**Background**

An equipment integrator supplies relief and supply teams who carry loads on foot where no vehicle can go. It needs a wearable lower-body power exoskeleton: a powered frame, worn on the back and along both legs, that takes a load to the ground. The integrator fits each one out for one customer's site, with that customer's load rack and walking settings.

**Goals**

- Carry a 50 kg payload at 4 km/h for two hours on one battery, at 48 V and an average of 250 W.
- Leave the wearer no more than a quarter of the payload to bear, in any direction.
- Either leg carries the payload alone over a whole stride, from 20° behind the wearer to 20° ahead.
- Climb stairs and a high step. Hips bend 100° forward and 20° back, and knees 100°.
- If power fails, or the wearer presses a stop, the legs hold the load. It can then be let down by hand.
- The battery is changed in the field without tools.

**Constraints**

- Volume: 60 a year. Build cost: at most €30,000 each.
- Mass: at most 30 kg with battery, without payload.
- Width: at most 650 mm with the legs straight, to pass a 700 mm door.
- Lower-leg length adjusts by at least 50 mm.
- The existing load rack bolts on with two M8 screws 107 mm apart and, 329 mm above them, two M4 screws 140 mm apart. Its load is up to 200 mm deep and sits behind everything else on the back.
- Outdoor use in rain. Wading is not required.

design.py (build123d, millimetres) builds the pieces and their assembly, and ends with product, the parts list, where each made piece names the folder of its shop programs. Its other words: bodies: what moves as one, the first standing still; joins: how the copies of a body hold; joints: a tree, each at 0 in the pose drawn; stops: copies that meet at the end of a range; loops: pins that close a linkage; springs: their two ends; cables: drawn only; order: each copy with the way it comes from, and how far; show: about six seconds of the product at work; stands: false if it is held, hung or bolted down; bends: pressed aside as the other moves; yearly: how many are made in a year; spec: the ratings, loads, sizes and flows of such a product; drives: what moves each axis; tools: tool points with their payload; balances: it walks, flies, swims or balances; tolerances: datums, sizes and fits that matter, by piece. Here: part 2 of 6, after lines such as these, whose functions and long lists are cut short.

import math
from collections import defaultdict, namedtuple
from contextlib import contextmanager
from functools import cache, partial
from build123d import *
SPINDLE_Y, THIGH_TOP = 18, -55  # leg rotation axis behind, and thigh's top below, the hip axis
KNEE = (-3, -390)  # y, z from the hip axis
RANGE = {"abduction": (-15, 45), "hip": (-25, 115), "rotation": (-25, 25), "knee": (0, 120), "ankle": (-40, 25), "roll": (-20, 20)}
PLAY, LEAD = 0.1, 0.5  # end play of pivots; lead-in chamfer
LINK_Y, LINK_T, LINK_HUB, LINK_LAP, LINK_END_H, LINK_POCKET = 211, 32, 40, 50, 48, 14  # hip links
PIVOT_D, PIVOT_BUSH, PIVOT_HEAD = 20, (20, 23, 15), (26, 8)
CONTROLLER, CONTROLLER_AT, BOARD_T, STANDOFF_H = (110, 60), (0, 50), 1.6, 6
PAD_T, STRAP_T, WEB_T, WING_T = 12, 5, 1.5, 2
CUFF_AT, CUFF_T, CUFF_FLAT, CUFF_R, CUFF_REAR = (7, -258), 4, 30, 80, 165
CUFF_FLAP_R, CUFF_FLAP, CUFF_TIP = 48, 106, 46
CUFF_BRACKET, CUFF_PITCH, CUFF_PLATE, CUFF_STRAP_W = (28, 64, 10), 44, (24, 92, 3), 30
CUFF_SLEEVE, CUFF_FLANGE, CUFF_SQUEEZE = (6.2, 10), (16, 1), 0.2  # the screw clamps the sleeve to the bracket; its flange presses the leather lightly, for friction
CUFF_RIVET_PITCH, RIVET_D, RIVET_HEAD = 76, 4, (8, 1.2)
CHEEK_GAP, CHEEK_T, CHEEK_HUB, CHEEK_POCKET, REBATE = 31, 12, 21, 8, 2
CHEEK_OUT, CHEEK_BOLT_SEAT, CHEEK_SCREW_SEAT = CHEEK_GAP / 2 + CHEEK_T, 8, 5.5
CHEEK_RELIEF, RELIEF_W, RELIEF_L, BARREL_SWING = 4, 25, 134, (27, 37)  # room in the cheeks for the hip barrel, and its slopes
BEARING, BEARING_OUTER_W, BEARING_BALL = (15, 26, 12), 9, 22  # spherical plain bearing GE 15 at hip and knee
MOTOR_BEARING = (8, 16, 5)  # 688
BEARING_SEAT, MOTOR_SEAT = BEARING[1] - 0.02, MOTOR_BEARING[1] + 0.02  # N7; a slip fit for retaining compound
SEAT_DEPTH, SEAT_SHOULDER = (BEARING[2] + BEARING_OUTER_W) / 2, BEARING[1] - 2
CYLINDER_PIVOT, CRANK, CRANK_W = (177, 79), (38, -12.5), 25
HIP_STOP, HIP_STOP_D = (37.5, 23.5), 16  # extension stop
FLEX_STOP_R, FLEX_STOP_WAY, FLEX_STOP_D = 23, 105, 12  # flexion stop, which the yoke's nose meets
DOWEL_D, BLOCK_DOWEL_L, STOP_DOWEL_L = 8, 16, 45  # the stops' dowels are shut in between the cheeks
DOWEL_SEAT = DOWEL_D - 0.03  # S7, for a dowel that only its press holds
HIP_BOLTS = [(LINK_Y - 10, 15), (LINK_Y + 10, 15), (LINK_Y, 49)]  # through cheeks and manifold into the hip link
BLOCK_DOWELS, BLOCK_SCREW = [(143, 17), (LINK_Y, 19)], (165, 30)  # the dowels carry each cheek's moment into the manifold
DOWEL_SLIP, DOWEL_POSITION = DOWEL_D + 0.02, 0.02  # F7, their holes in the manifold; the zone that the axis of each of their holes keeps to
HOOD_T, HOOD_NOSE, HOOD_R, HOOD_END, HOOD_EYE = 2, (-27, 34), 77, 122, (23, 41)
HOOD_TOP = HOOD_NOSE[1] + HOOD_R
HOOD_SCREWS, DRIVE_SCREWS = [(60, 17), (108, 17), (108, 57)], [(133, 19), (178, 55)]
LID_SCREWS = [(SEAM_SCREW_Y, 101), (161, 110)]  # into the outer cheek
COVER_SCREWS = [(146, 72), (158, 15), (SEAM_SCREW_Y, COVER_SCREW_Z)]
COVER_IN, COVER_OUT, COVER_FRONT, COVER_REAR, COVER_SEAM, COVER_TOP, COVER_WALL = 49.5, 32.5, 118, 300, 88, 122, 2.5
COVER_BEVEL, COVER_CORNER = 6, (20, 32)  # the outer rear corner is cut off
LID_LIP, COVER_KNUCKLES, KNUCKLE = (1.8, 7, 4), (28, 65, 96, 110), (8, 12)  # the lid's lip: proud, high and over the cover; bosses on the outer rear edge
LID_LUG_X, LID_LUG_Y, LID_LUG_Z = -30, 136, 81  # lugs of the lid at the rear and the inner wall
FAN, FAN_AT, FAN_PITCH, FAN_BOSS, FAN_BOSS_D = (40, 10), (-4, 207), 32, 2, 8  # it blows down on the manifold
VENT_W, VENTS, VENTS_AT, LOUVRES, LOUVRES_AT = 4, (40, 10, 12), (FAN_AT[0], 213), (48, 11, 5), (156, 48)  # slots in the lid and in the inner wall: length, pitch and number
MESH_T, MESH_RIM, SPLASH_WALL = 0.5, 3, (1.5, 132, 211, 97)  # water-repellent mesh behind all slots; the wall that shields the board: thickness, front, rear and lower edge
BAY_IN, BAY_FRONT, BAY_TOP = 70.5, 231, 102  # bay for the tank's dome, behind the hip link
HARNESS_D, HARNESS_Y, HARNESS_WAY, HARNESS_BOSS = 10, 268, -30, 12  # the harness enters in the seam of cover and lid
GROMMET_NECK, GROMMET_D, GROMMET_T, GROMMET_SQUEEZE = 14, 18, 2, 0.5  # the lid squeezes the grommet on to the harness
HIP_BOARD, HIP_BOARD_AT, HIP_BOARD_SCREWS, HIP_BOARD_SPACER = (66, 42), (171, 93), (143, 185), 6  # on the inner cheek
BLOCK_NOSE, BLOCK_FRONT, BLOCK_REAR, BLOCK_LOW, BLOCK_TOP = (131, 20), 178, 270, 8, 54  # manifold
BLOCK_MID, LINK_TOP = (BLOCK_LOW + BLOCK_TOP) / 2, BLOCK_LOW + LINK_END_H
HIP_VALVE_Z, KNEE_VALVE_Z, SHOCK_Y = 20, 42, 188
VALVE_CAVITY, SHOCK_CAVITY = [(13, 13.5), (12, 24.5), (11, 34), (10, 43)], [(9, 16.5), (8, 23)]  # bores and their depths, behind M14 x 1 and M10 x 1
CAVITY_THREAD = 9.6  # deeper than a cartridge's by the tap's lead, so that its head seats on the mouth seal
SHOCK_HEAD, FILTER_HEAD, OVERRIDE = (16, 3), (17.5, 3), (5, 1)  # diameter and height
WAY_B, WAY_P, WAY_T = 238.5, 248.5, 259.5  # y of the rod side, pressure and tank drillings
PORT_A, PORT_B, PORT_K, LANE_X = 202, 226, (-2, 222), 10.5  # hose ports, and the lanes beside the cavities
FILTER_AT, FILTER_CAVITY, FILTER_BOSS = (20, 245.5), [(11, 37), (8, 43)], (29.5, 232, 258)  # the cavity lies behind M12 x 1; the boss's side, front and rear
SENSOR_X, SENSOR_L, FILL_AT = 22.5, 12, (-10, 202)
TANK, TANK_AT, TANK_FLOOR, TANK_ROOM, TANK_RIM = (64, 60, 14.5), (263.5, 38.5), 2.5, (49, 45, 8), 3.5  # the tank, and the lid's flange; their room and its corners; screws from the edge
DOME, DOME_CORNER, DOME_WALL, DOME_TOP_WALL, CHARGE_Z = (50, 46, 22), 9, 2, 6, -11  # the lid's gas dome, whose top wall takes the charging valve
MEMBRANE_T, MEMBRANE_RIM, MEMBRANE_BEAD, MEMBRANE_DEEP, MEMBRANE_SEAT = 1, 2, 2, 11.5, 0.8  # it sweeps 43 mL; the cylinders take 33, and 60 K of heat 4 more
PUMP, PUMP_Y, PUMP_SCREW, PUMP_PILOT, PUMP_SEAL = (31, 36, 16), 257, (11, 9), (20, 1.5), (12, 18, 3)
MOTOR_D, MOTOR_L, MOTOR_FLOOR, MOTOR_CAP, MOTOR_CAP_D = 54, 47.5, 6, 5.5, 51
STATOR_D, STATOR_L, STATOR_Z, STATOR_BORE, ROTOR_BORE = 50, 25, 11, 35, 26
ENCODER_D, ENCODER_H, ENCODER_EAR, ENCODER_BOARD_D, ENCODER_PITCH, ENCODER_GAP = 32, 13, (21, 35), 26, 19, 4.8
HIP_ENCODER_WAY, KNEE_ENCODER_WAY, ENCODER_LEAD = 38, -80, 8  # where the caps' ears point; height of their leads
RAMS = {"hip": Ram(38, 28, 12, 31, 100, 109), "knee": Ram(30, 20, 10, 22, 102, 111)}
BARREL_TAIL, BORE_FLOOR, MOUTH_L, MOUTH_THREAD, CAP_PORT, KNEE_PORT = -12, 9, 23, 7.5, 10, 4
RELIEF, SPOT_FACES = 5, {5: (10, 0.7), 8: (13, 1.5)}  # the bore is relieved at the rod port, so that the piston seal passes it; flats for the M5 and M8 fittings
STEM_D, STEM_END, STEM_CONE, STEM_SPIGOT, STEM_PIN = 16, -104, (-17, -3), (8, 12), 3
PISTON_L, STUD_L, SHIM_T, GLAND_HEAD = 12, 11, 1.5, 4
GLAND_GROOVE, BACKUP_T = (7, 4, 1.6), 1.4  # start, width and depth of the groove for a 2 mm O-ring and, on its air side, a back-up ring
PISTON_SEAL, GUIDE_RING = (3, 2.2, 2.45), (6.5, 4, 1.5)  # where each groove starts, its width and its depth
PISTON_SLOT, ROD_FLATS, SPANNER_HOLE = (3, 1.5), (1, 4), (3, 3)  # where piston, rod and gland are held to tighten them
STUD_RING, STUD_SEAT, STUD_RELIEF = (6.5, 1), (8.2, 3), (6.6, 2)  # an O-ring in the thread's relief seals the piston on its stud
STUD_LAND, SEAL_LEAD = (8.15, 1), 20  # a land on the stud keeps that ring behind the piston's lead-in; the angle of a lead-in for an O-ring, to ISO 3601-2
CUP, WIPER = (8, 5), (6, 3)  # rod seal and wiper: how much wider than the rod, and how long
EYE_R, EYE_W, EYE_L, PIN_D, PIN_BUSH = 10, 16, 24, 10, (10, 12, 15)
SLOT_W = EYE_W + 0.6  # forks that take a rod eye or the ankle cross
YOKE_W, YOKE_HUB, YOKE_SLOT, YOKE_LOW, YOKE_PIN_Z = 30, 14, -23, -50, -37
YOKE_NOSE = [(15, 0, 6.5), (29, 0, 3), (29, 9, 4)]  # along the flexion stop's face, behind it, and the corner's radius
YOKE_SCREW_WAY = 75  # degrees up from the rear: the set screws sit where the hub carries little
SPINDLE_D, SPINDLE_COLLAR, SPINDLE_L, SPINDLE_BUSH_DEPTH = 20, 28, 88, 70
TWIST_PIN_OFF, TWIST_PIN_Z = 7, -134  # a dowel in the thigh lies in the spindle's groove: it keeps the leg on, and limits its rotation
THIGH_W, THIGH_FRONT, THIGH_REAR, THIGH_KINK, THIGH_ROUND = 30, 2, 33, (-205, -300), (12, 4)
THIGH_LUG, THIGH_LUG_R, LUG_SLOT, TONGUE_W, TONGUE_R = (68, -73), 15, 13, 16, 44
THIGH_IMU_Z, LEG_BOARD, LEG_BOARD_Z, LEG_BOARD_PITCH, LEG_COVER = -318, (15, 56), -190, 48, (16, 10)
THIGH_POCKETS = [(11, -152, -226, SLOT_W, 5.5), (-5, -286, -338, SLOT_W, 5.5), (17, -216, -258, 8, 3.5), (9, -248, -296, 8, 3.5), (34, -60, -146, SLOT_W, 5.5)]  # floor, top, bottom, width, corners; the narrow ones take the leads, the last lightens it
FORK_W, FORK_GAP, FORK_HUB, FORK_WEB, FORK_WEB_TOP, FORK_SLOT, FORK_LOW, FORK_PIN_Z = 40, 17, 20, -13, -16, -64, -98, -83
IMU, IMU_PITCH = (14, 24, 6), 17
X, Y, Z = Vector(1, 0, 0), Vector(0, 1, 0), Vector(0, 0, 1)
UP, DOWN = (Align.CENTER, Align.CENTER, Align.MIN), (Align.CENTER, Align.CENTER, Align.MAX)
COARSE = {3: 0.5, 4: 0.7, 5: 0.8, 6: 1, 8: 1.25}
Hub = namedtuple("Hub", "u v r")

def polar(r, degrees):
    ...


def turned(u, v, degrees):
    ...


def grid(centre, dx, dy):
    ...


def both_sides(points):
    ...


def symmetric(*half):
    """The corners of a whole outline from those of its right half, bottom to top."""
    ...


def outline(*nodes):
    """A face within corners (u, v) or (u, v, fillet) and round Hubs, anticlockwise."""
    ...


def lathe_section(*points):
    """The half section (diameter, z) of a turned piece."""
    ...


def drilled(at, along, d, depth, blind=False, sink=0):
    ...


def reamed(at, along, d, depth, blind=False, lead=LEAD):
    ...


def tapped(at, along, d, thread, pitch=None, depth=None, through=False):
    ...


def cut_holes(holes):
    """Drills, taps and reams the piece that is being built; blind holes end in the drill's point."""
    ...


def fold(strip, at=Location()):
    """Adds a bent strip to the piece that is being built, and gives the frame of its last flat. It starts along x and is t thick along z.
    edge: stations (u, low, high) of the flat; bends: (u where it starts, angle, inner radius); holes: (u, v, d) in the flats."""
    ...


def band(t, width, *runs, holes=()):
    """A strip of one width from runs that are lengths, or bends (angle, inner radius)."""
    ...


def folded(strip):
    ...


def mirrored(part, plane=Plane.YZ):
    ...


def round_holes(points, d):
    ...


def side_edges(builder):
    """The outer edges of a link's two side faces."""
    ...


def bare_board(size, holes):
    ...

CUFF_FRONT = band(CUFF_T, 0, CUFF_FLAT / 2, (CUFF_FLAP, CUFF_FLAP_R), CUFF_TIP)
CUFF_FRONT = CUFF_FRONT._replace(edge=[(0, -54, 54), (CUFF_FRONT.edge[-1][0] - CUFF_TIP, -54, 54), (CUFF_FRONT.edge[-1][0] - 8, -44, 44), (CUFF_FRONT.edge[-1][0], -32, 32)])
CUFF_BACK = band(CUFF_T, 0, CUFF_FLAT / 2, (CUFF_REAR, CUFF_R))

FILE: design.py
CUFF_BACK = CUFF_BACK._replace(edge=[(0, -54, 54), (CUFF_FLAT / 2, -54, 54), (70, -33, 33), (CUFF_BACK.edge[-1][0], -33, 33)])
CUFF_RIVETS, CUFF_GRIP = grid((0, 0), 0, CUFF_RIVET_PITCH), CUFF_T + CUFF_PLATE[2] - CUFF_SQUEEZE
CUFF_HOLES = [(0, 0, CUFF_SLEEVE[1] + 0.3), *[(x, y, RIVET_D + 0.1) for x, y in CUFF_RIVETS]]


@cache
def make_thigh_cuff():
    with BuildPart() as cuff:
        fold(CUFF_FRONT)
        fold(CUFF_BACK, Rot(0, 0, 180))
        cut_holes([drilled((x, y, 0), Z, d, CUFF_T) for x, y, d in CUFF_HOLES])
    return cuff.part


def cuff_strap_strip():
    """From under the buckle on the flap, round a bend, straight across the gap and on to the cuff's other end."""
    turn_r, lie, free, flap, outside = 30, 38, 34, CUFF_FLAP_R + CUFF_T, CUFF_R + CUFF_T
    along, out = Vector(polar(1, CUFF_FLAP)), Vector(polar(1, CUFF_FLAP - 90))
    small = Vector(CUFF_FLAT / 2, flap) + out * (flap - turn_r) + along * (CUFF_TIP + free)
    span = Vector(-CUFF_FLAT / 2, outside) - small
    heading = math.degrees(math.atan2(span.Y, span.X)) % 360 - math.degrees(math.asin((outside - turn_r) / span.length))
    return band(WEB_T, CUFF_STRAP_W, lie + free, (heading - CUFF_FLAP, turn_r), math.sqrt(span.length**2 - (outside - turn_r) ** 2), (360 - CUFF_REAR + 25 - heading, outside)), lie


CUFF_STRAP, CUFF_STRAP_LIE = cuff_strap_strip()


@cache
def make_cuff_strap():
    return folded(CUFF_STRAP)


CUFF_BRACKET_HOLES = [tapped((0, 0, CUFF_BRACKET[2]), -Z, 6, CUFF_BRACKET[2], through=True), *[drilled((0, y, CUFF_BRACKET[2] - 5.5), -Z, 5.5, CUFF_BRACKET[2] - 5.5) for y in (-CUFF_PITCH / 2, CUFF_PITCH / 2)]]


@cache
def make_cuff_bracket():
    with BuildPart() as bracket:
        with BuildSketch():
            RectangleRounded(*CUFF_BRACKET[:2], 7)
        extrude(amount=CUFF_BRACKET[2])
        with Locations(*[hole.at for hole in CUFF_BRACKET_HOLES[1:]]):
            Cylinder(5, CUFF_BRACKET[2], align=UP, mode=Mode.SUBTRACT)
        cut_holes(CUFF_BRACKET_HOLES)
    return bracket.part


@cache
def make_cuff_plate():
    with BuildPart() as plate:
        with BuildSketch():
            RectangleRounded(*CUFF_PLATE[:2], 4)
            for x, y, d in CUFF_HOLES:
                round_holes([(x, y)], d)
        extrude(amount=CUFF_PLATE[2])
    return plate.part


@cache
def make_cuff_sleeve():
    (bore, d), (flange, thick) = CUFF_SLEEVE, CUFF_FLANGE
    with BuildPart() as sleeve:
        revolve(lathe_section((bore, 0), (d - 0.6, 0), (d, 0.3), (d, CUFF_GRIP), (flange, CUFF_GRIP), (flange, CUFF_GRIP + thick), (bore, CUFF_GRIP + thick)), Axis.Z)
    return sleeve.part


# ================================================================ Hip housing
def encoder_screws(way):
    return [polar(ENCODER_EAR[0], way + s * ENCODER_EAR[1]) for s in (1, -1)]


FLEX_STOP = polar(FLEX_STOP_R, FLEX_STOP_WAY)
HIP_BOARD_HOLES = [(y - HIP_BOARD_AT[0], 0) for y in HIP_BOARD_SCREWS]


def cheek_holes(side):
    inner, outer, into = side * CHEEK_GAP / 2, side * CHEEK_OUT, -side * X
    return [
        reamed((inner + side * CHEEK_RELIEF, *CYLINDER_PIVOT), -into, PIN_D, CHEEK_T - CHEEK_RELIEF),
        *[reamed((inner, *p), -into, DOWEL_SEAT, CHEEK_T) for p in BLOCK_DOWELS],
        *[reamed((inner, *p), -into, DOWEL_D, (STOP_DOWEL_L - CHEEK_GAP) / 2, blind=True) for p in (HIP_STOP, FLEX_STOP)],
        *[drilled((inner, *p), -into, 6.6, CHEEK_BOLT_SEAT) for p in (*HIP_BOLTS, BLOCK_SCREW)],
        *[tapped((outer, y, z), into, 4, CHEEK_T, through=True) for y, z in HOOD_SCREWS + COVER_SCREWS],
        *[tapped((outer, y, z), into, 3, CHEEK_T, through=True) for y, z in [*DRIVE_SCREWS, *LID_SCREWS, *[(y, HIP_BOARD_AT[1]) for y in HIP_BOARD_SCREWS], *encoder_screws(HIP_ENCODER_WAY)]],
    ]


def barrel_sweep():
    """What the hip barrel's flank passes over as it swings, in the side view."""
    flat, steep = BARREL_SWING
    corners = [turned(RELIEF_W, -RELIEF_W / 2, flat), turned(RELIEF_W, RELIEF_W / 2, steep), turned(-RELIEF_L, RELIEF_W / 2, flat), turned(-RELIEF_L, -RELIEF_W / 2, steep)]
    return Pos(*CYLINDER_PIVOT) * outline(*[(*corner, 4.5) for corner in corners])


@cache
def make_hip_cheek_left():
    inner, end, top = Plane.YZ.offset(CHEEK_GAP / 2), LINK_Y + LINK_T / 2 + 4, LINK_TOP + 3
    with BuildPart() as cheek:
        with BuildSketch(inner):
            add(outline(Hub(0, 0, CHEEK_HUB), (48, BLOCK_LOW, 20), (end, BLOCK_LOW, 2), (end, top, 2), (CYLINDER_PIVOT[0] + 15, top, 7), Hub(*CYLINDER_PIVOT, 15), *[Hub(*p, 5) for p in LID_SCREWS],
                        Hub(HIP_BOARD_SCREWS[0], HIP_BOARD_AT[1], 5), (131, 74, 8), (12, 27, 8), Hub(*FLEX_STOP, 9)))
        extrude(amount=CHEEK_T)
        with BuildSketch(inner.offset(CHEEK_T - REBATE)):  # rebate for the hip link's end
            with Locations((LINK_Y, BLOCK_MID)):
                Rectangle(LINK_T + PLAY, 2 * LINK_END_H)
        extrude(amount=REBATE, mode=Mode.SUBTRACT)
        with BuildSketch(inner):
            add(barrel_sweep())
        extrude(amount=CHEEK_RELIEF, mode=Mode.SUBTRACT)
        with BuildSketch(inner):  # lightening pockets
            add(outline((67, 20, 5), (101, 20, 5), (101, 52, 5), (67, 39, 5)))
            add(outline((115, 26, 5), (142, 26, 5), (160, 43, 5), (160, 62, 5), (140, 62, 5), (115, 56, 5)))
        extrude(amount=CHEEK_POCKET, mode=Mode.SUBTRACT)
        for seat, points in ((CHEEK_BOLT_SEAT, HIP_BOLTS), (CHEEK_SCREW_SEAT, [BLOCK_SCREW])):  # counterbores
            with BuildSketch(inner.offset(seat)):
                with Locations(*points):
                    Circle(5.5)
            extrude(amount=CHEEK_T, mode=Mode.SUBTRACT)
        seat = lathe_section((0, 0), (BEARING[1] + 2 * LEAD, 0), (BEARING_SEAT, LEAD), (BEARING_SEAT, SEAT_DEPTH), (SEAT_SHOULDER, SEAT_DEPTH), (SEAT_SHOULDER, CHEEK_T), (0, CHEEK_T))
        revolve(inner.location * seat, Axis.X, mode=Mode.SUBTRACT)
        cut_holes(cheek_holes(1))
    return cheek.part


@cache
def make_hip_cheek_right():
    return mirrored(make_hip_cheek_left())


@cache
def make_hood_side():
    y, z = HOOD_NOSE
    with BuildPart() as side:
        with BuildSketch():
            add(outline((y, z), (22, z, 8), (38, BLOCK_LOW, 8), (HOOD_END, BLOCK_LOW), (HOOD_END, HOOD_TOP), (y, HOOD_TOP, HOOD_R)))
            round_holes(HOOD_SCREWS, 4.5)
            round_holes([HOOD_EYE], 8)
        extrude(amount=HOOD_T)
    return side.part


HOOD_STRIP = band(HOOD_T, 2 * CHEEK_OUT, HOOD_END - HOOD_NOSE[0] - HOOD_R, (90, HOOD_R - HOOD_T))


@cache
def make_hood_top():
    return folded(HOOD_STRIP)


CORNER_START, CORNER_ALONG = Vector(COVER_OUT, COVER_REAR - COVER_CORNER[1]), Vector(-COVER_CORNER[0], COVER_CORNER[1]).normalized()
CORNER_OUT = CORNER_ALONG.cross(Z)
LID_LUGS = [(Vector(-COVER_IN, LID_LUG_Y, LID_LUG_Z), -X), (Vector(LID_LUG_X, COVER_REAR, LID_LUG_Z), Y)]  # screws through the cover
FAN_SCREWS = [(FAN_AT[0] + k * FAN_PITCH / 2, FAN_AT[1] - k * FAN_PITCH / 2) for k in (1, -1)]
FAN_TOP = COVER_TOP - COVER_WALL - FAN_BOSS
HARNESS_AT, HARNESS_ALONG = Vector(COVER_WALL / 2 - BAY_IN, HARNESS_Y, COVER_SEAM), Vector(polar(1, HARNESS_WAY))
GROMMET_AT = HARNESS_AT - HARNESS_ALONG * HARNESS_BOSS


def cover_body(wall):
    """The outside of the left rear cover with its lid, or with wall the room in them."""
    low, top = BLOCK_LOW - COVER_WALL + wall, COVER_TOP - wall
    left, right, front, rear = wall - COVER_IN, COVER_OUT - wall, COVER_FRONT + wall, COVER_REAR - wall
    start, way = CORNER_START - CORNER_OUT * wall, CORNER_ALONG
    corner = [tuple(start + way * k)[:2] for k in ((right - start.X) / way.X, (rear - start.Y) / way.Y)]
    with BuildPart() as body:
        extrude(Pos(0, 0, low) * outline((left, front), (right, front), *corner, (left, rear)), top - low)
        chamfer(body.edges().group_by(Axis.Z)[-1], COVER_BEVEL - 0.6 * wall)
        extrude(outline((left, front, 12 - wall), (right, front), *[(*p, 7 - wall) for p in (*corner, (left, rear))]), top, mode=Mode.INTERSECT)
        extrude(Pos(0, 0, low) * outline((wall - BAY_IN, BAY_FRONT + wall, 7 - wall), (0, BAY_FRONT + wall), (0, rear), (wall - BAY_IN, rear, 7 - wall)), BAY_TOP - wall - low)
    return body.part


@cache
def cover_shell():
    with BuildPart() as shell:
        add(cover_body(0))
        with Locations(Plane(GROMMET_AT, z_dir=HARNESS_ALONG)):  # boss for the harness
            Cylinder(GROMMET_D / 2 + 2, 2 * HARNESS_BOSS, align=UP)
        with Locations(*[Location((COVER_OUT - 1, CORNER_START.Y - KNUCKLE[1] + 2, z), (-90, 0, 0)) for z in COVER_KNUCKLES]):
            Cylinder(KNUCKLE[0] / 2, KNUCKLE[1], align=UP)
        add(cover_body(COVER_WALL), mode=Mode.SUBTRACT)
        with Locations((0, COVER_FRONT, BLOCK_LOW)):  # the hood goes in here
            Box(2 * (COVER_OUT - COVER_WALL), 12, HOOD_TOP + 0.4 - BLOCK_LOW, align=UP, mode=Mode.SUBTRACT)
        cut_holes([drilled(GROMMET_AT + HARNESS_ALONG * start, HARNESS_ALONG, d, depth) for start, d, depth in (
            (0, GROMMET_NECK - GROMMET_SQUEEZE, GROMMET_T), (GROMMET_T, GROMMET_D + 0.4, GROMMET_T + 0.4), (GROMMET_T, HARNESS_D + 1, HARNESS_BOSS + 8))])
    return shell.part


def vent_slots(at, length, pitch, count):
    with Locations(at):
        with GridLocations(0, pitch, 1, count):
            SlotOverall(length, VENT_W)


@cache
def make_hip_cover_left():
    inside = COVER_OUT - COVER_WALL
    with BuildPart() as cover:
        add(cover_shell())
        split(bisect_by=Plane.XY.offset(COVER_SEAM), keep=Keep.BOTTOM)
        with BuildSketch(Plane.YZ.offset(CHEEK_OUT)):  # pads that bear on the cheek
            with Locations(*COVER_SCREWS):
                Circle(5)
        extrude(amount=inside - CHEEK_OUT + 1)
        with Locations((-COVER_IN, LINK_Y, BLOCK_LOW)):  # notch for the hip link
            Box(4 * COVER_WALL, LINK_T + 2, COVER_TOP, align=UP, mode=Mode.SUBTRACT)
        with BuildSketch(Plane.YZ.offset(-COVER_IN)):  # louvres over the servo drive
            vent_slots(LOUVRES_AT, *LOUVRES)
        extrude(amount=COVER_WALL, mode=Mode.SUBTRACT)
        cut_holes([
            *[drilled((COVER_OUT, y, z), -X, 4.5, COVER_OUT - CHEEK_OUT) for y, z in COVER_SCREWS],
            *[drilled(at, -way, 3.4, COVER_WALL) for at, way in LID_LUGS],
            *[drilled((*at, BLOCK_LOW), -Z, head[0] + 2, COVER_WALL) for at, head in (((0, SHOCK_Y), SHOCK_HEAD), (FILTER_AT, FILTER_HEAD))],  # shock valve and filter come out here; they also drain the cover
            *[drilled((0, COVER_REAR, z), -Y, OVERRIDE[0] + 1, COVER_WALL) for z in (HIP_VALVE_Z, KNEE_VALVE_Z)],  # a pin reaches the valves' manual overrides
        ])
    return cover.part


@cache
def make_hip_lid_left():
    with BuildPart() as lid:
        add(cover_shell())
        split(bisect_by=Plane.XY.offset(COVER_SEAM), keep=Keep.TOP)
        with Locations((COVER_WALL / 2 - COVER_IN, LINK_Y, COVER_SEAM)):  # tongue that closes the notch over the hip link
            Box(COVER_WALL, LINK_T + 1, COVER_SEAM - LINK_TOP - 2, align=DOWN)
        with BuildSketch(Plane.XZ.offset(-COVER_FRONT)):  # lip that overhangs the cover's outer side
            proud, high, over = LID_LIP
            add(outline(*[(COVER_OUT + x, COVER_SEAM + z) for x, z in ((0.3, -over), (proud, -over), (proud, high - over - proud), (0, high - over), (0, 0), (0.3, 0))]))
        extrude(amount=COVER_FRONT + 4 - CORNER_START.Y)
        with BuildSketch(Plane.XY.offset(COVER_TOP)):  # vents over fan and motor
            vent_slots(VENTS_AT, *VENTS)
        extrude(amount=-COVER_WALL, mode=Mode.SUBTRACT)
        thick, front, rear, low = SPLASH_WALL
        with Locations((-CHEEK_OUT - 0.3, front, low)):  # with the inner cheek it parts board and drive from the room under the vents
            Box(thick, rear - front, COVER_TOP - low, align=(Align.MAX, Align.MIN, Align.MIN))
        with Locations(*[(x, y, FAN_TOP) for x, y in FAN_SCREWS]):  # bosses for the fan
            Cylinder(FAN_BOSS_D / 2, COVER_TOP - FAN_TOP, align=UP)
        with BuildSketch(Plane.YZ.offset(CHEEK_OUT)):  # bosses that bear on the cheek
            with Locations(*LID_SCREWS):
                Circle(4.5)
        extrude(amount=COVER_OUT - 1 - CHEEK_OUT)
        for at, way in LID_LUGS:  # lugs that go down into the cover
            with BuildSketch(Plane(at - way * COVER_WALL, x_dir=Z, z_dir=-way)):
                add(outline((COVER_SEAM - LID_LUG_Z + 12, 5), Hub(0, 0, 5), (COVER_SEAM - LID_LUG_Z + 12, -5)))
            extrude(amount=6)
        cut_holes([
            *[drilled((COVER_OUT, y, z), -X, 3.4, COVER_OUT - CHEEK_OUT) for y, z in LID_SCREWS],
            *[drilled(at - way * COVER_WALL, -way, 4, 6) for at, way in LID_LUGS],
            *[drilled((x, y, FAN_TOP), Z, 4, COVER_TOP - FAN_TOP) for x, y in FAN_SCREWS],
        ])
    return lid.part


@cache
def make_hip_cover_right():
    return mirrored(make_hip_cover_left())


@cache
def make_hip_lid_right():
    return mirrored(make_hip_lid_left())


def vent_mesh(length, pitch, count, bosses=()):
    with BuildPart() as mesh:
        with BuildSketch():
            RectangleRounded(length + 2 * MESH_RIM, pitch * (count - 1) + VENT_W + 2 * MESH_RIM, MESH_RIM)
            for boss in bosses:
                round_holes([boss], FAN_BOSS_D)
        extrude(amount=MESH_T)
    return mesh.part


@cache
def make_vent_mesh():
    return vent_mesh(*VENTS, [(x - VENTS_AT[0], y - VENTS_AT[1]) for x, y in FAN_SCREWS])


@cache
def make_louvre_mesh():
    return vent_mesh(*LOUVRES)


@cache
def make_hip_board():
    return bare_board(HIP_BOARD, HIP_BOARD_HOLES)


# ================================================================ Power unit
# The pump draws from the T drilling and delivers down through the filter into the P drilling; T and P pass round the necks of the two valves.
# The 4-way hip valve feeds the hip cylinder's cap side through A (its nose) and the rod side through B; the 3-way knee valve feeds K from its nose.
# A and K each run on to a shock valve, which opens to the T lane at 210 bar, and lets oil in from it when the wearer outruns the pump.
# Without current the valves shut A and K and open B to the tank: hip and knee hold the load, and the wearer can still bring a leg forward and straighten it. The overrides let the load down.
# The circuit is filled with ISO VG 15 oil through its coupling, and bled at the cylinders. Nitrogen behind the membrane keeps the tank between 2 bar (rods out) and 5 bar (rods in, hot).
FACE_X, NOSE_Y = CHEEK_GAP / 2, BLOCK_REAR - VALVE_CAVITY[-1][1]
A_Z, K_Z, LANE_D, T_LANE_D, T_LANE_X = HIP_VALVE_Z + 2.5, KNEE_VALVE_Z - 1, 4, 6, 8.5
PORT_RING, VALVE_RING, SHOCK_RING, FILTER_RING, RING_SEAT = (6, 1.5), (15, 1.5), (11, 1.5), (13, 1.5), 1.2  # face seals, and the depth of their seats
RISER_D = 3.3  # P from the hip valve up to the knee valve

PLUGS = {RISER_D: ("Riser plug", 4, 4.5), LANE_D: ("Port plug", 5, 5.5), T_LANE_D: ("Lane plug", 7, 7.5)}  # the expander plug for each drilling: it stands on the shoulder of a step of its own size
PUMP_SCREWS = grid((0, 0), 2 * PUMP_SCREW[0], 2 * PUMP_SCREW[1])
TANK_SCREWS = [(i * (TANK[0] / 2 - TANK_RIM), j * (TANK[1] / 2 - TANK_RIM)) for i in (-1, 0, 1) for j in (1, 0, -1) if i or j]  # x runs back and y down
TANK_MOUNTS, TANK_PORT = [TANK_SCREWS[k] for k in (0, 1, 3)], (WAY_T - TANK_AT[0], TANK_AT[1] - BLOCK_MID)
VALVE_PORTS = [tapped((0, BLOCK_REAR, z), -Y, 14, CAVITY_THREAD, pitch=1, depth=VALVE_CAVITY[0][1]) for z in (HIP_VALVE_Z, KNEE_VALVE_Z)]
SHOCK_PORTS = [tapped((0, SHOCK_Y, z), way, 10, CAVITY_THREAD, pitch=1, depth=SHOCK_CAVITY[0][1]) for z, way in ((BLOCK_LOW, Z), (BLOCK_TOP, -Z))]
FILTER_PORT = tapped((*FILTER_AT, BLOCK_LOW), Z, 12, CAVITY_THREAD, pitch=1, depth=FILTER_CAVITY[0][1])
PLUGGED = [
    drilled((-FACE_X, PORT_A, A_Z + 1), X, LANE_D, FACE_X + LANE_X, blind=True),  # A across to its port
    drilled((-FACE_X, WAY_B, HIP_VALVE_Z), X, LANE_D, FACE_X + LANE_X, blind=True),  # B across,
    drilled((LANE_X, WAY_B, BLOCK_LOW), Z, LANE_D, BLOCK_MID - BLOCK_LOW, blind=True),  # up
    drilled((LANE_X, BLOCK_REAR, BLOCK_MID), -Y, LANE_D, BLOCK_REAR - PORT_B, blind=True),  # and forward to its port
    drilled((-T_LANE_X, BLOCK_REAR, BLOCK_MID), -Y, T_LANE_D, BLOCK_REAR - SHOCK_Y, blind=True),  # the T lane forward
    drilled((FACE_X, SHOCK_Y, BLOCK_MID), -X, LANE_D, FACE_X + T_LANE_X, blind=True),  # and across to the shock valves
    drilled((-FACE_X, WAY_P, HIP_VALVE_Z), X, LANE_D, FACE_X + FILTER_AT[0], blind=True),  # P across from the filter
    drilled((0, WAY_P, BLOCK_TOP), -Z, RISER_D, BLOCK_TOP - HIP_VALVE_Z, blind=True),  # and up
]
GALLERIES = [drilled((x, NOSE_Y, z), -Y, d, NOSE_Y - SHOCK_Y, blind=True) for x, z, d in ((0, A_Z, LANE_D), (PORT_K[0], K_Z, 5))]  # A and K from the valves' noses
HOSE_PORTS = [tapped((LANE_X, y, BLOCK_TOP), -Z, 5, 6, depth=BLOCK_TOP - z) for y, z in ((PORT_A, A_Z + 1), (PORT_B, BLOCK_MID))]
KNEE_HOSE_PORT = tapped((*PORT_K, BLOCK_TOP), -Z, 8, 7, pitch=1, depth=BLOCK_TOP - K_Z)
SENSOR_PORT, FILL_PORT = tapped((SENSOR_X, FILTER_BOSS[2], BLOCK_MID), -Y, 8, 6.5, pitch=1, depth=9), tapped((*FILL_AT, BLOCK_TOP), -Z, 5, 6, depth=BLOCK_TOP - BLOCK_MID)
TANK_WAY = drilled((-FACE_X, WAY_T, BLOCK_MID), X, 5, FACE_X, blind=True)
CAVITIES = [(VALVE_PORTS, VALVE_CAVITY), (SHOCK_PORTS, SHOCK_CAVITY), ([FILTER_PORT], FILTER_CAVITY)]
MANIFOLD_SEATS = [
    *[drilled(hole.at, hole.along, bore + 2 * cord, RING_SEAT) for holes, (bore, cord) in (([TANK_WAY], PORT_RING), (VALVE_PORTS, VALVE_RING), (SHOCK_PORTS, SHOCK_RING), ([FILTER_PORT], FILTER_RING)) for hole in holes],
    *[drilled(hole.at, hole.along, *PLUGS[hole.d][1:]) for hole in PLUGGED],
]
MANIFOLD_HOLES = [
    *VALVE_PORTS, *SHOCK_PORTS, FILTER_PORT, *PLUGGED, *GALLERIES, *HOSE_PORTS, KNEE_HOSE_PORT, SENSOR_PORT, FILL_PORT, TANK_WAY,
    drilled((0, WAY_T, BLOCK_TOP), -Z, 5, BLOCK_TOP - HIP_VALVE_Z, blind=True),  # to the pump
    drilled((*FILTER_AT, BLOCK_TOP), -Z, 5, BLOCK_TOP - BLOCK_LOW - FILTER_CAVITY[-1][1]),  # and from it
    *[drilled((FACE_X, y, z), -X, 6.6, CHEEK_GAP) for y, z in HIP_BOLTS],
    *[reamed((s * FACE_X, y, z), -s * X, DOWEL_SLIP, BLOCK_DOWEL_L / 2 + 1, blind=True) for y, z in BLOCK_DOWELS for s in (1, -1)],
    *[tapped((s * FACE_X, *BLOCK_SCREW), -s * X, 6, 12.5, depth=FACE_X + 1) for s in (1, -1)],
    *[tapped((x, PUMP_Y + y, BLOCK_TOP), -Z, 4, 9.2) for x, y in PUMP_SCREWS],
    *[tapped((-FACE_X, TANK_AT[0] + u, TANK_AT[1] - v), X, 3, 7) for u, v in TANK_MOUNTS],
]


def cavity(steps):
    """The half section of a stepped cavity. Each bore leads in at 30 degrees, so that no seal passes a cross hole while it is squeezed."""
    points = [(0, 0), (steps[0][0], 0)]
    for (d, depth), (following, _) in zip(steps, steps[1:]):
        points += [(d, depth), (following, depth + (d - following) / 2 / math.tan(math.radians(30)))]
    return lathe_section(*points, steps[-1], (0, steps[-1][1]))


@cache
def make_manifold_left():
    with BuildPart() as block:
        with BuildSketch(Plane.YZ):
            add(outline((BLOCK_NOSE[0], BLOCK_LOW, 3), (BLOCK_REAR, BLOCK_LOW), (BLOCK_REAR, BLOCK_TOP), (BLOCK_FRONT, BLOCK_TOP), (*BLOCK_NOSE, 3)))
        extrude(amount=FACE_X, both=True)
        side, front, rear = FILTER_BOSS
        with Locations((0, front, BLOCK_LOW)):
            Box(side, rear - front, BLOCK_TOP - BLOCK_LOW, align=Align.MIN)
        for ports, steps in CAVITIES:
            for mouth in ports:
                revolve(Plane(mouth.at, z_dir=mouth.along).location * cavity(steps), Axis(mouth.at, mouth.along), mode=Mode.SUBTRACT)
        cut_holes(MANIFOLD_SEATS + MANIFOLD_HOLES)
    return block.part


@cache
def make_manifold_right():
    return mirrored(make_manifold_left())


TANK_GROOVE = (3, 1)
TANK_HOLES = [*[drilled((*p, TANK[2]), -Z, 3.4, TANK[2]) if p in TANK_MOUNTS else tapped((*p, TANK[2]), -Z, 3, 7) for p in TANK_SCREWS], drilled((*TANK_PORT, TANK_FLOOR), -Z, 5, TANK_FLOOR)]
CHARGE_PORT = tapped((0, DOME[1] / 2, CHARGE_Z), -Y, 5, DOME_TOP_WALL, through=True)
TANK_LID_HOLES = [*[drilled((x, y, TANK[2]), -Z, 3.4, TANK[2]) for x, y in TANK_SCREWS], CHARGE_PORT]
TANK_GROOVES = [[(s * (TANK_ROOM[0] / 2 - 5), TANK_PORT[1]) for s in (1, -1)], [(TANK_PORT[0], s * (TANK_ROOM[1] / 2 - 5)) for s in (1, -1)]]


def tank_room(more, z):
    """The outline of the tank's room at z, wider all round by more."""
    x, y, corner = TANK_ROOM[0] / 2 + more, TANK_ROOM[1] / 2 + more, TANK_ROOM[2] + more
    return Pos(0, 0, z) * outline(*symmetric((x, -y, corner), (x, y, corner)))


def tank_half(holes, grooves=()):
    with BuildPart() as half:
        with BuildSketch():
            RectangleRounded(*TANK[:2], 4)
        extrude(amount=TANK[2])
        extrude(tank_room(0, TANK_FLOOR), TANK[2], mode=Mode.SUBTRACT)
        extrude(tank_room(MEMBRANE_RIM, TANK[2] - MEMBRANE_SEAT), TANK[2], mode=Mode.SUBTRACT)
        for a, b in grooves:  # they keep the port open under the membrane
            with BuildSketch(Plane.XY.offset(TANK_FLOOR)):
                SlotCenterPoint((Vector(a) + Vector(b)) / 2, b, TANK_GROOVE[0])
            extrude(amount=-TANK_GROOVE[1], mode=Mode.SUBTRACT)
        cut_holes(holes)
    return half.part


@cache
def make_tank_left():
    return tank_half(TANK_HOLES, TANK_GROOVES)


@cache
def make_tank_right():
    return mirrored(make_tank_left(), Plane.XZ)


@cache
def make_tank_lid():
    x, y, corner = DOME[0] / 2 - DOME_WALL, DOME[1] / 2, DOME_CORNER - DOME_WALL
    with BuildPart() as lid:
        add(tank_half([]))
        with BuildSketch():
            RectangleRounded(*DOME[:2], DOME_CORNER)
        extrude(amount=-DOME[2])
        with BuildSketch(Plane.XY.offset(TANK_FLOOR)):
            add(outline(*symmetric((x, DOME_WALL - y, corner), (x, y - DOME_TOP_WALL, corner))))
        extrude(amount=-DOME[2], mode=Mode.SUBTRACT)
        cut_holes(TANK_LID_HOLES)
    return lid.part


def membrane_hat(wall):
    """The outside of the membrane's hat, or with wall its hollow."""
    with BuildPart() as hat:
        extrude(tank_room(-0.4 - wall, MEMBRANE_BEAD / 2), wall - MEMBRANE_DEEP - MEMBRANE_BEAD / 2, taper=5)
        fillet(hat.edges().group_by(Axis.Z)[0], 2.5 - wall)
    return hat.part


@cache
def make_tank_membrane():
    with BuildPart() as membrane:
        extrude(tank_room(MEMBRANE_RIM - 0.3, 0), MEMBRANE_BEAD / 2, both=True)
        add(membrane_hat(0))
        add(membrane_hat(MEMBRANE_T), mode=Mode.SUBTRACT)
    return membrane.part


MOTOR_CAP_Z, MOTOR_ROOF, MOTOR_CAP_SCREWS = MOTOR_L - MOTOR_CAP, MOTOR_L - 2, (90, 210, 330)
ROTOR_Z, ROTOR_L = STATOR_Z - 2, STATOR_L + 4
TOP_BEARING_Z = ROTOR_Z + ROTOR_L + 1.5
MOTOR_LEAD_Z, MOTOR_LEAD_WAYS, MOTOR_SHOULDER = 38.9, (135, 225), 13
MOTOR_HOUSING_HOLES = [
    *[drilled((*polar(MOTOR_D / 2, a), MOTOR_LEAD_Z), (*polar(-1, a), 0), 6, 3) for a in MOTOR_LEAD_WAYS],  # the lead is potted in the front one, and the other is plugged
    *[drilled((x, y, MOTOR_FLOOR), -Z, 4.5, MOTOR_FLOOR, sink=9) for x, y in PUMP_SCREWS],
    *[drilled((*polar(MOTOR_D / 2, a), MOTOR_CAP_Z + 2.8), (*polar(-1, a), 0), 3.2, 2) for a in MOTOR_CAP_SCREWS],
]


@cache
def make_motor_housing():
    seat, glued, d, pilot_d, pilot_l = MOTOR_SEAT, STATOR_D + 0.05, MOTOR_D, PUMP_PILOT[0] - 0.03, PUMP_PILOT[1]
    with BuildPart() as housing:
        revolve(lathe_section(
            (MOTOR_SHOULDER, -pilot_l), (pilot_d - 0.6, -pilot_l), (pilot_d, 0.3 - pilot_l), (pilot_d, 0), (d - 1, 0), (d, 0.5), (d, MOTOR_L), (MOTOR_CAP_D + 0.6, MOTOR_L), (MOTOR_CAP_D, MOTOR_L - 0.3), (MOTOR_CAP_D, MOTOR_CAP_Z), (glued, MOTOR_CAP_Z), (glued, STATOR_Z),
            (STATOR_D - 2, STATOR_Z), (STATOR_D - 2, MOTOR_FLOOR), (seat + 0.6, MOTOR_FLOOR), (seat, MOTOR_FLOOR - 0.3), (seat, MOTOR_FLOOR - MOTOR_BEARING[2]), (MOTOR_SHOULDER, MOTOR_FLOOR - MOTOR_BEARING[2])), Axis.Z)
        cut_holes(MOTOR_HOUSING_HOLES)
    return housing.part


MOTOR_CAP_HOLES = [tapped((*polar(MOTOR_CAP_D / 2, a), MOTOR_CAP_Z + 2.8), (*polar(-1, a), 0), 3, 6) for a in MOTOR_CAP_SCREWS]


@cache
def make_motor_cap():
    seat, d, top = MOTOR_SEAT, MOTOR_CAP_D - 0.04, TOP_BEARING_Z + MOTOR_BEARING[2]
    with BuildPart() as cap:
        revolve(lathe_section(
            (0, MOTOR_L), (0, MOTOR_ROOF), (MOTOR_SHOULDER, MOTOR_ROOF), (MOTOR_SHOULDER, top), (seat, top), (seat, TOP_BEARING_Z + 0.3), (seat + 0.6, TOP_BEARING_Z), (seat + 6, TOP_BEARING_Z), (seat + 6, MOTOR_CAP_Z), (d, MOTOR_CAP_Z), (d, MOTOR_L - 0.3), (d - 0.6, MOTOR_L)), Axis.Z)
        cut_holes(MOTOR_CAP_HOLES)
    return cap.part


SHAFT_TIP, SHAFT_FLAT = -7, 3  # the motor shaft's end in the pump's gear


@cache
def make_motor_shaft():
    d, shoulder, hub, top = MOTOR_BEARING[0], MOTOR_BEARING[0] + 2.4, ROTOR_BORE - 0.04, TOP_BEARING_Z + MOTOR_BEARING[2]
    with BuildPart() as shaft:
        revolve(lathe_section(
            (0, SHAFT_TIP), (d - 1, SHAFT_TIP), (d, SHAFT_TIP + 0.5), (d, MOTOR_FLOOR), (shoulder, MOTOR_FLOOR), (shoulder, ROTOR_Z - 1.5), (ROTOR_BORE + 3, ROTOR_Z - 1.5), (ROTOR_BORE + 3, ROTOR_Z), (hub, ROTOR_Z),
            (hub, ROTOR_Z + ROTOR_L - 0.5), (hub - 1, ROTOR_Z + ROTOR_L), (shoulder, ROTOR_Z + ROTOR_L), (shoulder, TOP_BEARING_Z), (d, TOP_BEARING_Z), (d, top - 0.5), (d - 1, top), (0, top)), Axis.Z)
        with Locations((SHAFT_FLAT, 0, 0.5)):  # driving flat
            Box(d, d, d, align=(Align.MIN, Align.CENTER, Align.MAX), mode=Mode.SUBTRACT)
    return shaft.part


# ================================================================ Cylinders and pins
GLAND_L = MOUTH_L - SHIM_T - PLAY  # from its inner end to its head
HIP_RAM, KNEE_RAM = RAMS.values()


def barrel_inside(ram):
    """From the outside over the mouth to the bore's floor. The gland screws into the mouth and seals behind its thread."""
    mouth, thread_end = ram.end + MOUTH_L, ram.end + MOUTH_L - MOUTH_THREAD
    seat_end, lead = thread_end - 2, 0.5 / math.tan(math.radians(SEAL_LEAD))
    return [(ram.d, mouth - 0.5), (ram.d - 1, mouth), (ram.seat + 2, mouth), (ram.seat + 2, thread_end), (ram.seat + 1, thread_end), (ram.seat + 1, seat_end + lead), (ram.seat, seat_end), (ram.seat, ram.end),
            (ram.bore + 1, ram.end), (ram.bore + 1, ram.end - RELIEF), (ram.bore, ram.end - RELIEF - 1), (ram.bore, BORE_FLOOR), (0, BORE_FLOOR)]


def port_face(ram, d):
    return ram.d / 2 - SPOT_FACES[d][1]


def port(ram, z, way, d, depth):
    return tapped(Vector(0, 0, z) + way * port_face(ram, d), -way, d, {5: 6.2, 8: 7.5}[d], pitch=min(COARSE[d], 1), depth=depth)


def spot_faces(ports):
    for hole in ports:
        with Locations(Plane(hole.at, z_dir=-hole.along)):
            Cylinder(SPOT_FACES[hole.d][0] / 2, 5, align=UP, mode=Mode.SUBTRACT)


def stud(shoulder, way, sealed=False):
    """An M8 x 1 stud with its relief, from its shoulder to its end. It goes in with thread locker."""
    (neck, wide), start = STUD_RELIEF, STUD_LAND[1] * sealed
    land = [(STUD_LAND[0], 0), (STUD_LAND[0], start - 0.15), (8, start)] * sealed
    return [(d, shoulder + way * z) for d, z in (*land, (neck, start), (neck, start + wide), (8, start + wide), (8, STUD_L - 0.8), (6.4, STUD_L), (0, STUD_L))]


HIP_PORTS = [port(HIP_RAM, z, Y, 5, 7.5) for z in (CAP_PORT, HIP_RAM.end - RELIEF / 2 - PLAY)]
HIP_BARREL_HOLES = [reamed((HIP_RAM.d / 2, 0, 0), -X, PIN_BUSH[1], HIP_RAM.d, lead=0), *HIP_PORTS]
KNEE_PORTS = [*[port(KNEE_RAM, KNEE_PORT, way, 8, 12) for way in (X, -X)], port(KNEE_RAM, KNEE_PORT, -Y, 5, 12), port(KNEE_RAM, KNEE_RAM.end - RELIEF / 2 - PLAY, -Y, 5, 7.5)]  # hose, sensor, bleed screw and breather
KNEE_WELL = drilled((0, 0, BORE_FLOOR), -Z, 10, BORE_FLOOR - KNEE_PORT + 2, blind=True)  # joins the ports to the bore
KNEE_BARREL_HOLES = [*KNEE_PORTS, drilled((STEM_SPIGOT[0] / 2 + 0.1, 0, STEM_END - STEM_SPIGOT[1] / 2), -X, STEM_PIN, STEM_SPIGOT[0] + 0.2)]


@cache
def make_hip_barrel():
    with BuildPart() as barrel:
        revolve(lathe_section((0, BARREL_TAIL), (HIP_RAM.d - 8, BARREL_TAIL), (HIP_RAM.d, BARREL_TAIL + 4), *barrel_inside(HIP_RAM)), Axis.Z)
        spot_faces(HIP_PORTS)
        cut_holes(HIP_BARREL_HOLES)
    return barrel.part


@cache
def make_knee_barrel():
    """Its eye is pressed on and pinned, so the ports stand the same way on every cylinder."""
    tight, tip = STEM_SPIGOT[0] + 0.02, STEM_END - STEM_SPIGOT[1]
    stem = [(0, tip), (tight - 1, tip), (tight, tip + 1), (tight, STEM_END), (STEM_D - 1, STEM_END), (STEM_D, STEM_END + 0.5), (STEM_D, STEM_CONE[0]), (KNEE_RAM.d, STEM_CONE[1])]
    with BuildPart() as barrel:
        revolve(Rot(0, 0, 90) * lathe_section(*stem, *barrel_inside(KNEE_RAM)), Axis.Z)
        spot_faces(KNEE_PORTS)
        cut_holes([KNEE_WELL, *KNEE_BARREL_HOLES])
    return barrel.part


def piston_rod(ram):
    d, length, (deep, flat) = ram.rod - 0.04, ram.rod_l, ROD_FLATS
    with BuildPart() as rod:
        revolve(lathe_section(*stud(0, -1, sealed=True)[::-1], (d - 0.4, 0), (d, 0.6), (d, length - 0.6), (d - 0.4, length), *stud(length, 1)), Axis.Z)
        with Locations(*both_sides([(ram.rod - deep, 0, length)])):  # spanner flats, which stay outside the wiper
            Box(ram.rod, ram.rod, flat, align=DOWN, mode=Mode.SUBTRACT)
    return rod.part


@cache
def make_piston_rod():
    return piston_rod(KNEE_RAM)


@cache
def make_hip_piston_rod():
    return piston_rod(HIP_RAM)


def groove(rim, floor, start, width):
    return [(rim, start), (floor, start), (floor, start + width), (rim, start + width)]


def piston(ram):
    """It runs on its guide ring, clear of the bore."""
    d, (seat, deep), lead = ram.bore - 0.2, STUD_SEAT, STUD_LAND[1]
    mouth = [(seat + 2 * lead * math.tan(math.radians(SEAL_LEAD)), PISTON_L), (seat, PISTON_L - lead)]  # tumbling rounds its edges
    grooves = [point for start, width, depth in (PISTON_SEAL, GUIDE_RING) for point in groove(d, ram.bore - 2 * depth, start, width)]
    with BuildPart() as head:
        revolve(lathe_section((8, 0), (d - 2, 0), (d, 1), *grooves, (d, PISTON_L - 0.3), (d - 0.6, PISTON_L), *mouth, (seat, PISTON_L - deep), (8, PISTON_L - deep)), Axis.Z)
        Box(ram.bore, *PISTON_SLOT, align=UP, mode=Mode.SUBTRACT)
    return head.part


@cache
def make_piston():
    return piston(KNEE_RAM)


@cache
def make_hip_piston():
    return piston(HIP_RAM)


GLAND_THREAD = (GLAND_L - MOUTH_THREAD + 0.8, GLAND_L - 2)  # where its thread starts and ends
BACKUP_Z = GLAND_GROOVE[0] + GLAND_GROOVE[1] - BACKUP_T


def spanner_holes(ram):
    return [drilled((s * (ram.d + ram.rod + WIPER[0] - 1) / 4, 0, GLAND_L + GLAND_HEAD), -Z, SPANNER_HOLE[0], SPANNER_HOLE[1] - 1, blind=True) for s in (1, -1)]


def gland(ram):
    d, major, head, top, cup, wiper = ram.seat - 0.06, ram.seat + 2, ram.d - 1, GLAND_L + GLAND_HEAD, ram.rod + CUP[0], ram.rod + WIPER[0]
    (start, end), (ring_z, wide, deep) = GLAND_THREAD, GLAND_GROOVE
    with BuildPart() as nut:
        revolve(lathe_section(
            (cup + 0.6, 0), (d - 0.6, 0), (d, 0.3), *groove(d, ram.seat - 2 * deep, ring_z, wide), (d, start - 1), (major, start), *groove(major, major - 1.4, end, GLAND_L - end)[:3], (head, GLAND_L), (head, top - 0.5),
            (head - 1, top), (wiper + 0.6, top), (wiper, top - 0.3), (wiper, top - WIPER[1]), (ram.rod, top - WIPER[1]), (ram.rod, CUP[1] + 0.6), (cup, CUP[1] + 0.6), (cup, 0.3)), Axis.Z)
        cut_holes(spanner_holes(ram))
    return nut.part


@cache
def make_gland():
    return gland(KNEE_RAM)


@cache
def make_hip_gland():
    return gland(HIP_RAM)


EYE_BORE = reamed((EYE_W / 2, 0, 0), -X, PIN_BUSH[1], EYE_W)
ROD_EYE_HOLES = [EYE_BORE, tapped((0, 0, -EYE_L), Z, 8, STUD_L + 1, pitch=1, depth=STUD_L + 3)]
BARREL_EYE_HOLES = [EYE_BORE, reamed((0, 0, -EYE_L), Z, STEM_SPIGOT[0], STEM_SPIGOT[1] + 2, blind=True), drilled((EYE_W / 2, 0, STEM_SPIGOT[1] / 2 - EYE_L), -X, STEM_PIN, EYE_W)]


def eye(holes):
    with BuildPart() as block:
        with BuildSketch(Plane.YZ):
            add(outline((-7, -EYE_L), (7, -EYE_L), Hub(0, 0, EYE_R)))
        extrude(amount=EYE_W / 2, both=True)
        cut_holes(holes)
    return block.part


@cache
def make_rod_eye():
    return eye(ROD_EYE_HOLES)


@cache
def make_barrel_eye():
    return eye(BARREL_EYE_HOLES)


def headed_pin(grip):
    """A ground pin with the DIN 471 groove for a 10 circlip."""
    d, clip = PIN_D - 0.03, grip + PLAY
    with BuildPart() as pin:
        revolve(lathe_section((0, -2), (13, -2), (14, -1.5), (14, 0), (d, 0), *groove(d, 9.6, clip, 1.1), (d, clip + 2.1), (d - 1, clip + 2.6), (0, clip + 2.6)), Axis.Z)
    return pin.part


@cache
def make_short_pin():
    return headed_pin(THIGH_W)


@cache
def make_crank_pin():
    return headed_pin(CRANK_W)


@cache
def make_knee_pin():
    return headed_pin(FORK_W)


# ================================================================ Hip and knee pivots
HIP_GRIP, KNEE_GRIP = CHEEK_GAP + 2 * BEARING[2], TONGUE_W + 2 * BEARING[2]
SHAFT_HEAD, SHAFT_WASHER_T, MAGNET = (19, 2), 4, (10, 5)
SHAFT_WASHER_HOLE = drilled((0, 0, SHAFT_WASHER_T), -Z, 6.6, SHAFT_WASHER_T, sink=13.5)


SHAFT_FLAT_R, SHAFT_FLAT_END, SHAFT_WAIST = BEARING[0] / 2 - 0.5, BEARING[2] + 1, (11, 17)  # for the set screws; the hip's piston rod passes the waist: its diameter and the radius of its arc
HIP_SHAFT_L, KNEE_SHAFT_L = HIP_GRIP + PLAY, KNEE_GRIP - 0.5


def shaft_hole(length):
    return tapped((0, 0, length), -Z, 6, 14)


def joint_shaft(length, grip, waisted=False):
    """Set screws in the link bear on its flat, so the encoder's magnet in its head keeps its zero. Its end screw goes in with thread locker."""
    (head, tall), d = SHAFT_HEAD, BEARING[0]
    with BuildPart() as shaft:
        revolve(lathe_section((0, MAGNET[1] - tall), (MAGNET[0] + 0.1, MAGNET[1] - tall), (MAGNET[0] + 0.1, -tall), (head - 1, -tall), (head, 0.5 - tall), (head, 0), (d, 0), (d, length - 0.5), (d - 1, length), (0, length)), Axis.Z)
        if waisted:
            with Locations((0, 0, grip / 2)):
                Torus(SHAFT_WAIST[0] / 2 + SHAFT_WAIST[1], SHAFT_WAIST[1], mode=Mode.SUBTRACT)
        with Locations((SHAFT_FLAT_R + 1, 0, grip / 2)):
            Box(2, d, grip - 2 * SHAFT_FLAT_END, mode=Mode.SUBTRACT)
        cut_holes([shaft_hole(length)])
    return shaft.part


@cache
def make_hip_shaft():
    """The washer seats on its end, so nothing draws the yoke's ears together."""
    return joint_shaft(HIP_SHAFT_L, HIP_GRIP, waisted=True)


@cache
def make_knee_shaft():
    """Its head and the washer clamp both inner rings to the thigh's solid tongue."""
    return joint_shaft(KNEE_SHAFT_L, KNEE_GRIP)


@cache
def make_shaft_washer():
    d, tall = SHAFT_HEAD[0], SHAFT_WASHER_T
    with BuildPart() as washer:
        revolve(lathe_section((0, 0), (d, 0), (d, tall - 1), (d - 2, tall), (0, tall)), Axis.Z)
        cut_holes([SHAFT_WASHER_HOLE])
    return washer.part


ENCODER_BOARD_HOLES = grid((0, 0), 0, ENCODER_PITCH)


@cache
def make_encoder_cap():
    seat = ENCODER_GAP + BOARD_T
    with BuildPart() as cap:
        Cylinder(ENCODER_D / 2, ENCODER_H, align=UP)
        chamfer(cap.edges().group_by(Axis.Z)[-1], 1.2)
        with BuildSketch():
            for ear in encoder_screws(0):
                add(outline(Hub(0, 0, 8), Hub(*ear, 4)))
        extrude(amount=4)
        Cylinder((ENCODER_BOARD_D + 1) / 2, ENCODER_H - 2, align=UP, mode=Mode.SUBTRACT)
        with Locations(*[(x, y, seat) for x, y in grid((0, 0), 0, ENCODER_PITCH + 3)]):  # bosses for the board
            Box(6, 8, ENCODER_H - seat - 2, align=UP)
        with BuildSketch(Plane.YZ.offset(ENCODER_D / 2)):  # notch, in which the plugged lead is laid
            SlotCenterToCenter(2 * ENCODER_LEAD, 3, rotation=90)
        extrude(amount=-4, mode=Mode.SUBTRACT)
        cut_holes([*[drilled((x, y, 0), Z, 3.4, 4) for x, y in encoder_screws(0)], *[drilled((x, y, seat), Z, 1.7, 5.6) for x, y in ENCODER_BOARD_HOLES]])
    return cap.part


@cache
def make_encoder_board():
    with BuildPart() as board:
        with BuildSketch():
            Circle(ENCODER_BOARD_D / 2)
            round_holes(ENCODER_BOARD_HOLES, 2.2)
        extrude(amount=BOARD_T)
    return board.part


# ================================================================ Thigh
HIP_FLAT = Vector(0, *polar(1, YOKE_SCREW_WAY))
YOKE_SET_SCREWS = [tapped(X * s * (YOKE_W + SLOT_W) / 4 + HIP_FLAT * YOKE_HUB, -HIP_FLAT, 3, YOKE_HUB - SHAFT_FLAT_R, through=True) for s in (1, -1)]
YOKE_HOLES = [
    reamed((CHEEK_GAP / 2, 0, 0), -X, BEARING[0], CHEEK_GAP),
    *YOKE_SET_SCREWS,
    reamed((CRANK_W / 2, *CRANK), -X, PIN_D, CRANK_W),
    reamed((0, SPINDLE_Y, YOKE_LOW), Z, SPINDLE_D, YOKE_SLOT - YOKE_LOW + 1, blind=True),
    drilled((YOKE_W / 2, SPINDLE_Y, YOKE_PIN_Z), -X, 6, YOKE_W),
]


@cache
def make_hip_yoke():
    front, rear = SPINDLE_Y - YOKE_W / 2, SPINDLE_Y + YOKE_W / 2
    nose = [(*turned(along, FLEX_STOP_D / 2 + behind, FLEX_STOP_WAY + RANGE["hip"][1]), r) for along, behind, r in YOKE_NOSE]
    with BuildPart() as yoke:
        with BuildSketch(Plane.YZ):
            add(outline(Hub(0, 0, YOKE_HUB), *nose, (front, -34, 8), (front, YOKE_LOW), (rear, YOKE_LOW), (rear, -30, 10), Hub(*CRANK, EYE_R + 1)))
        extrude(amount=YOKE_W / 2, both=True)
        with Locations(*[Location((s * CRANK_W / 2, *CRANK), (0, 90 * s, 0)) for s in (1, -1)]):  # room for the crank pin's head and circlip
            Cylinder(EYE_R + 2, YOKE_W, align=UP, mode=Mode.SUBTRACT)
        chamfer(side_edges(yoke), 1)
        Cylinder(SHAFT_HEAD[0] / 2, CHEEK_GAP, rotation=(0, 90, 0))  # bosses for the inner rings
        with Locations((0, 0, YOKE_SLOT)):
            Box(SLOT_W, 120, 60, align=UP, mode=Mode.SUBTRACT)
        cut_holes(YOKE_HOLES)
    return yoke.part


TOP_BUSH = (20, 23, 16.5, 30)
SPINDLE_HOLES = [drilled((SPINDLE_D / 2 + 0.1, 0, YOKE_PIN_Z), -X, 6, SPINDLE_D + 0.2)]
TWIST_PATH = TWIST_PIN_OFF - 0.05  # from the axis to the middle of the groove's round floor


@cache
def make_thigh_spindle():
    tight, free, low, collar, top = SPINDLE_D + 0.03, SPINDLE_D - 0.04, THIGH_TOP - SPINDLE_L, THIGH_TOP + 1.5, YOKE_SLOT - 1
    limit, half = RANGE["rotation"][1], DOWEL_D / 2 + PLAY
    with BuildPart() as spindle:
        revolve(Rot(0, 0, -90) * lathe_section((0, low), (free - 1, low), (free, low + 1), (free, collar), (SPINDLE_COLLAR, collar), (SPINDLE_COLLAR, YOKE_LOW), (tight, YOKE_LOW), (tight, top - 1), (tight - 1, top), (0, top)), Axis.Z)
        floor = TWIST_PATH - DOWEL_D / 2  # the groove is what the dowel sweeps: at each end of the range it lies along a straight flank
        section = Plane.YZ.location * Pos(0, TWIST_PIN_Z) * outline((floor, -half, DOWEL_D / 2), (SPINDLE_D, -half), (SPINDLE_D, half), (floor, half, DOWEL_D / 2))
        revolve(Rot(0, 0, -limit) * section, Axis.Z, 2 * limit, mode=Mode.SUBTRACT)
        for s in (1, -1):
            extrude(Rot(0, 0, s * limit) * section, SPINDLE_D, dir=turned(-s, 0, s * limit), mode=Mode.SUBTRACT)
        cut_holes(SPINDLE_HOLES)
    return spindle.part


KINK = math.degrees(math.atan2(THIGH_FRONT - KNEE[0] + THIGH_W / 2, THIGH_KINK[0] - THIGH_KINK[1]))
LEG_BOARD_HOLES = grid((0, 0), 0, LEG_BOARD_PITCH)
KNEE_SET_SCREW = tapped((0, KNEE[0] + THIGH_W / 2, KNEE[1]), -Y, 4, THIGH_W / 2 - SHAFT_FLAT_R, through=True)
THIGH_HOLES = [
    reamed((0, SPINDLE_Y, THIGH_TOP), -Z, PIVOT_BUSH[1], SPINDLE_BUSH_DEPTH + 2, blind=True),
    drilled((0, SPINDLE_Y, THIGH_TOP), -Z, SPINDLE_D + 0.5, SPINDLE_L + 1, blind=True),
    reamed((THIGH_W / 2, SPINDLE_Y + TWIST_PIN_OFF, TWIST_PIN_Z), -X, DOWEL_SEAT, THIGH_W),
    reamed((THIGH_W / 2, *THIGH_LUG), -X, PIN_D, THIGH_W),
    reamed((TONGUE_W / 2, *KNEE), -X, BEARING[0], TONGUE_W),
    KNEE_SET_SCREW,
    *[tapped(Vector(s * THIGH_W / 2, *CUFF_AT) + Vector(0, *polar(k * CUFF_PITCH / 2, 90 - KINK)), -s * X, 5, 9) for s in (1, -1) for k in (1, -1)],
    *[tapped((0, THIGH_POCKETS[0][0], LEG_BOARD_Z + z), -Y, 3, 5.5) for _, z in LEG_BOARD_HOLES],
    *[tapped((0, THIGH_POCKETS[1][0], THIGH_IMU_Z + k * IMU_PITCH / 2), -Y, 3, 5) for k in (1, -1)],
]


def thigh_profile():
    """The side view, run on past the knee; its front and rear edges are rounded."""
    front, rear, past = KNEE[0] - THIGH_W / 2, KNEE[0] + THIGH_W / 2, KNEE[1] - THIGH_W
    return outline((THIGH_FRONT, THIGH_TOP), (THIGH_FRONT, THIGH_KINK[0], 150), (front, THIGH_KINK[1], 150), (front, past), (rear, past), (rear, THIGH_KINK[1], 150), (THIGH_REAR - 1, THIGH_KINK[0], 150),
                   (50, -96, 20), Hub(*THIGH_LUG, THIGH_LUG_R), (THIGH_LUG[0] + THIGH_LUG_R, THIGH_TOP))


def thigh_rims():
    """The front and the rear edge of the side view."""
    edges = [e for e in thigh_profile().edges() if e.bounding_box().size.Y > 1e-3]
    return sorted(Wire.combine(edges), key=lambda w: w.center().X)
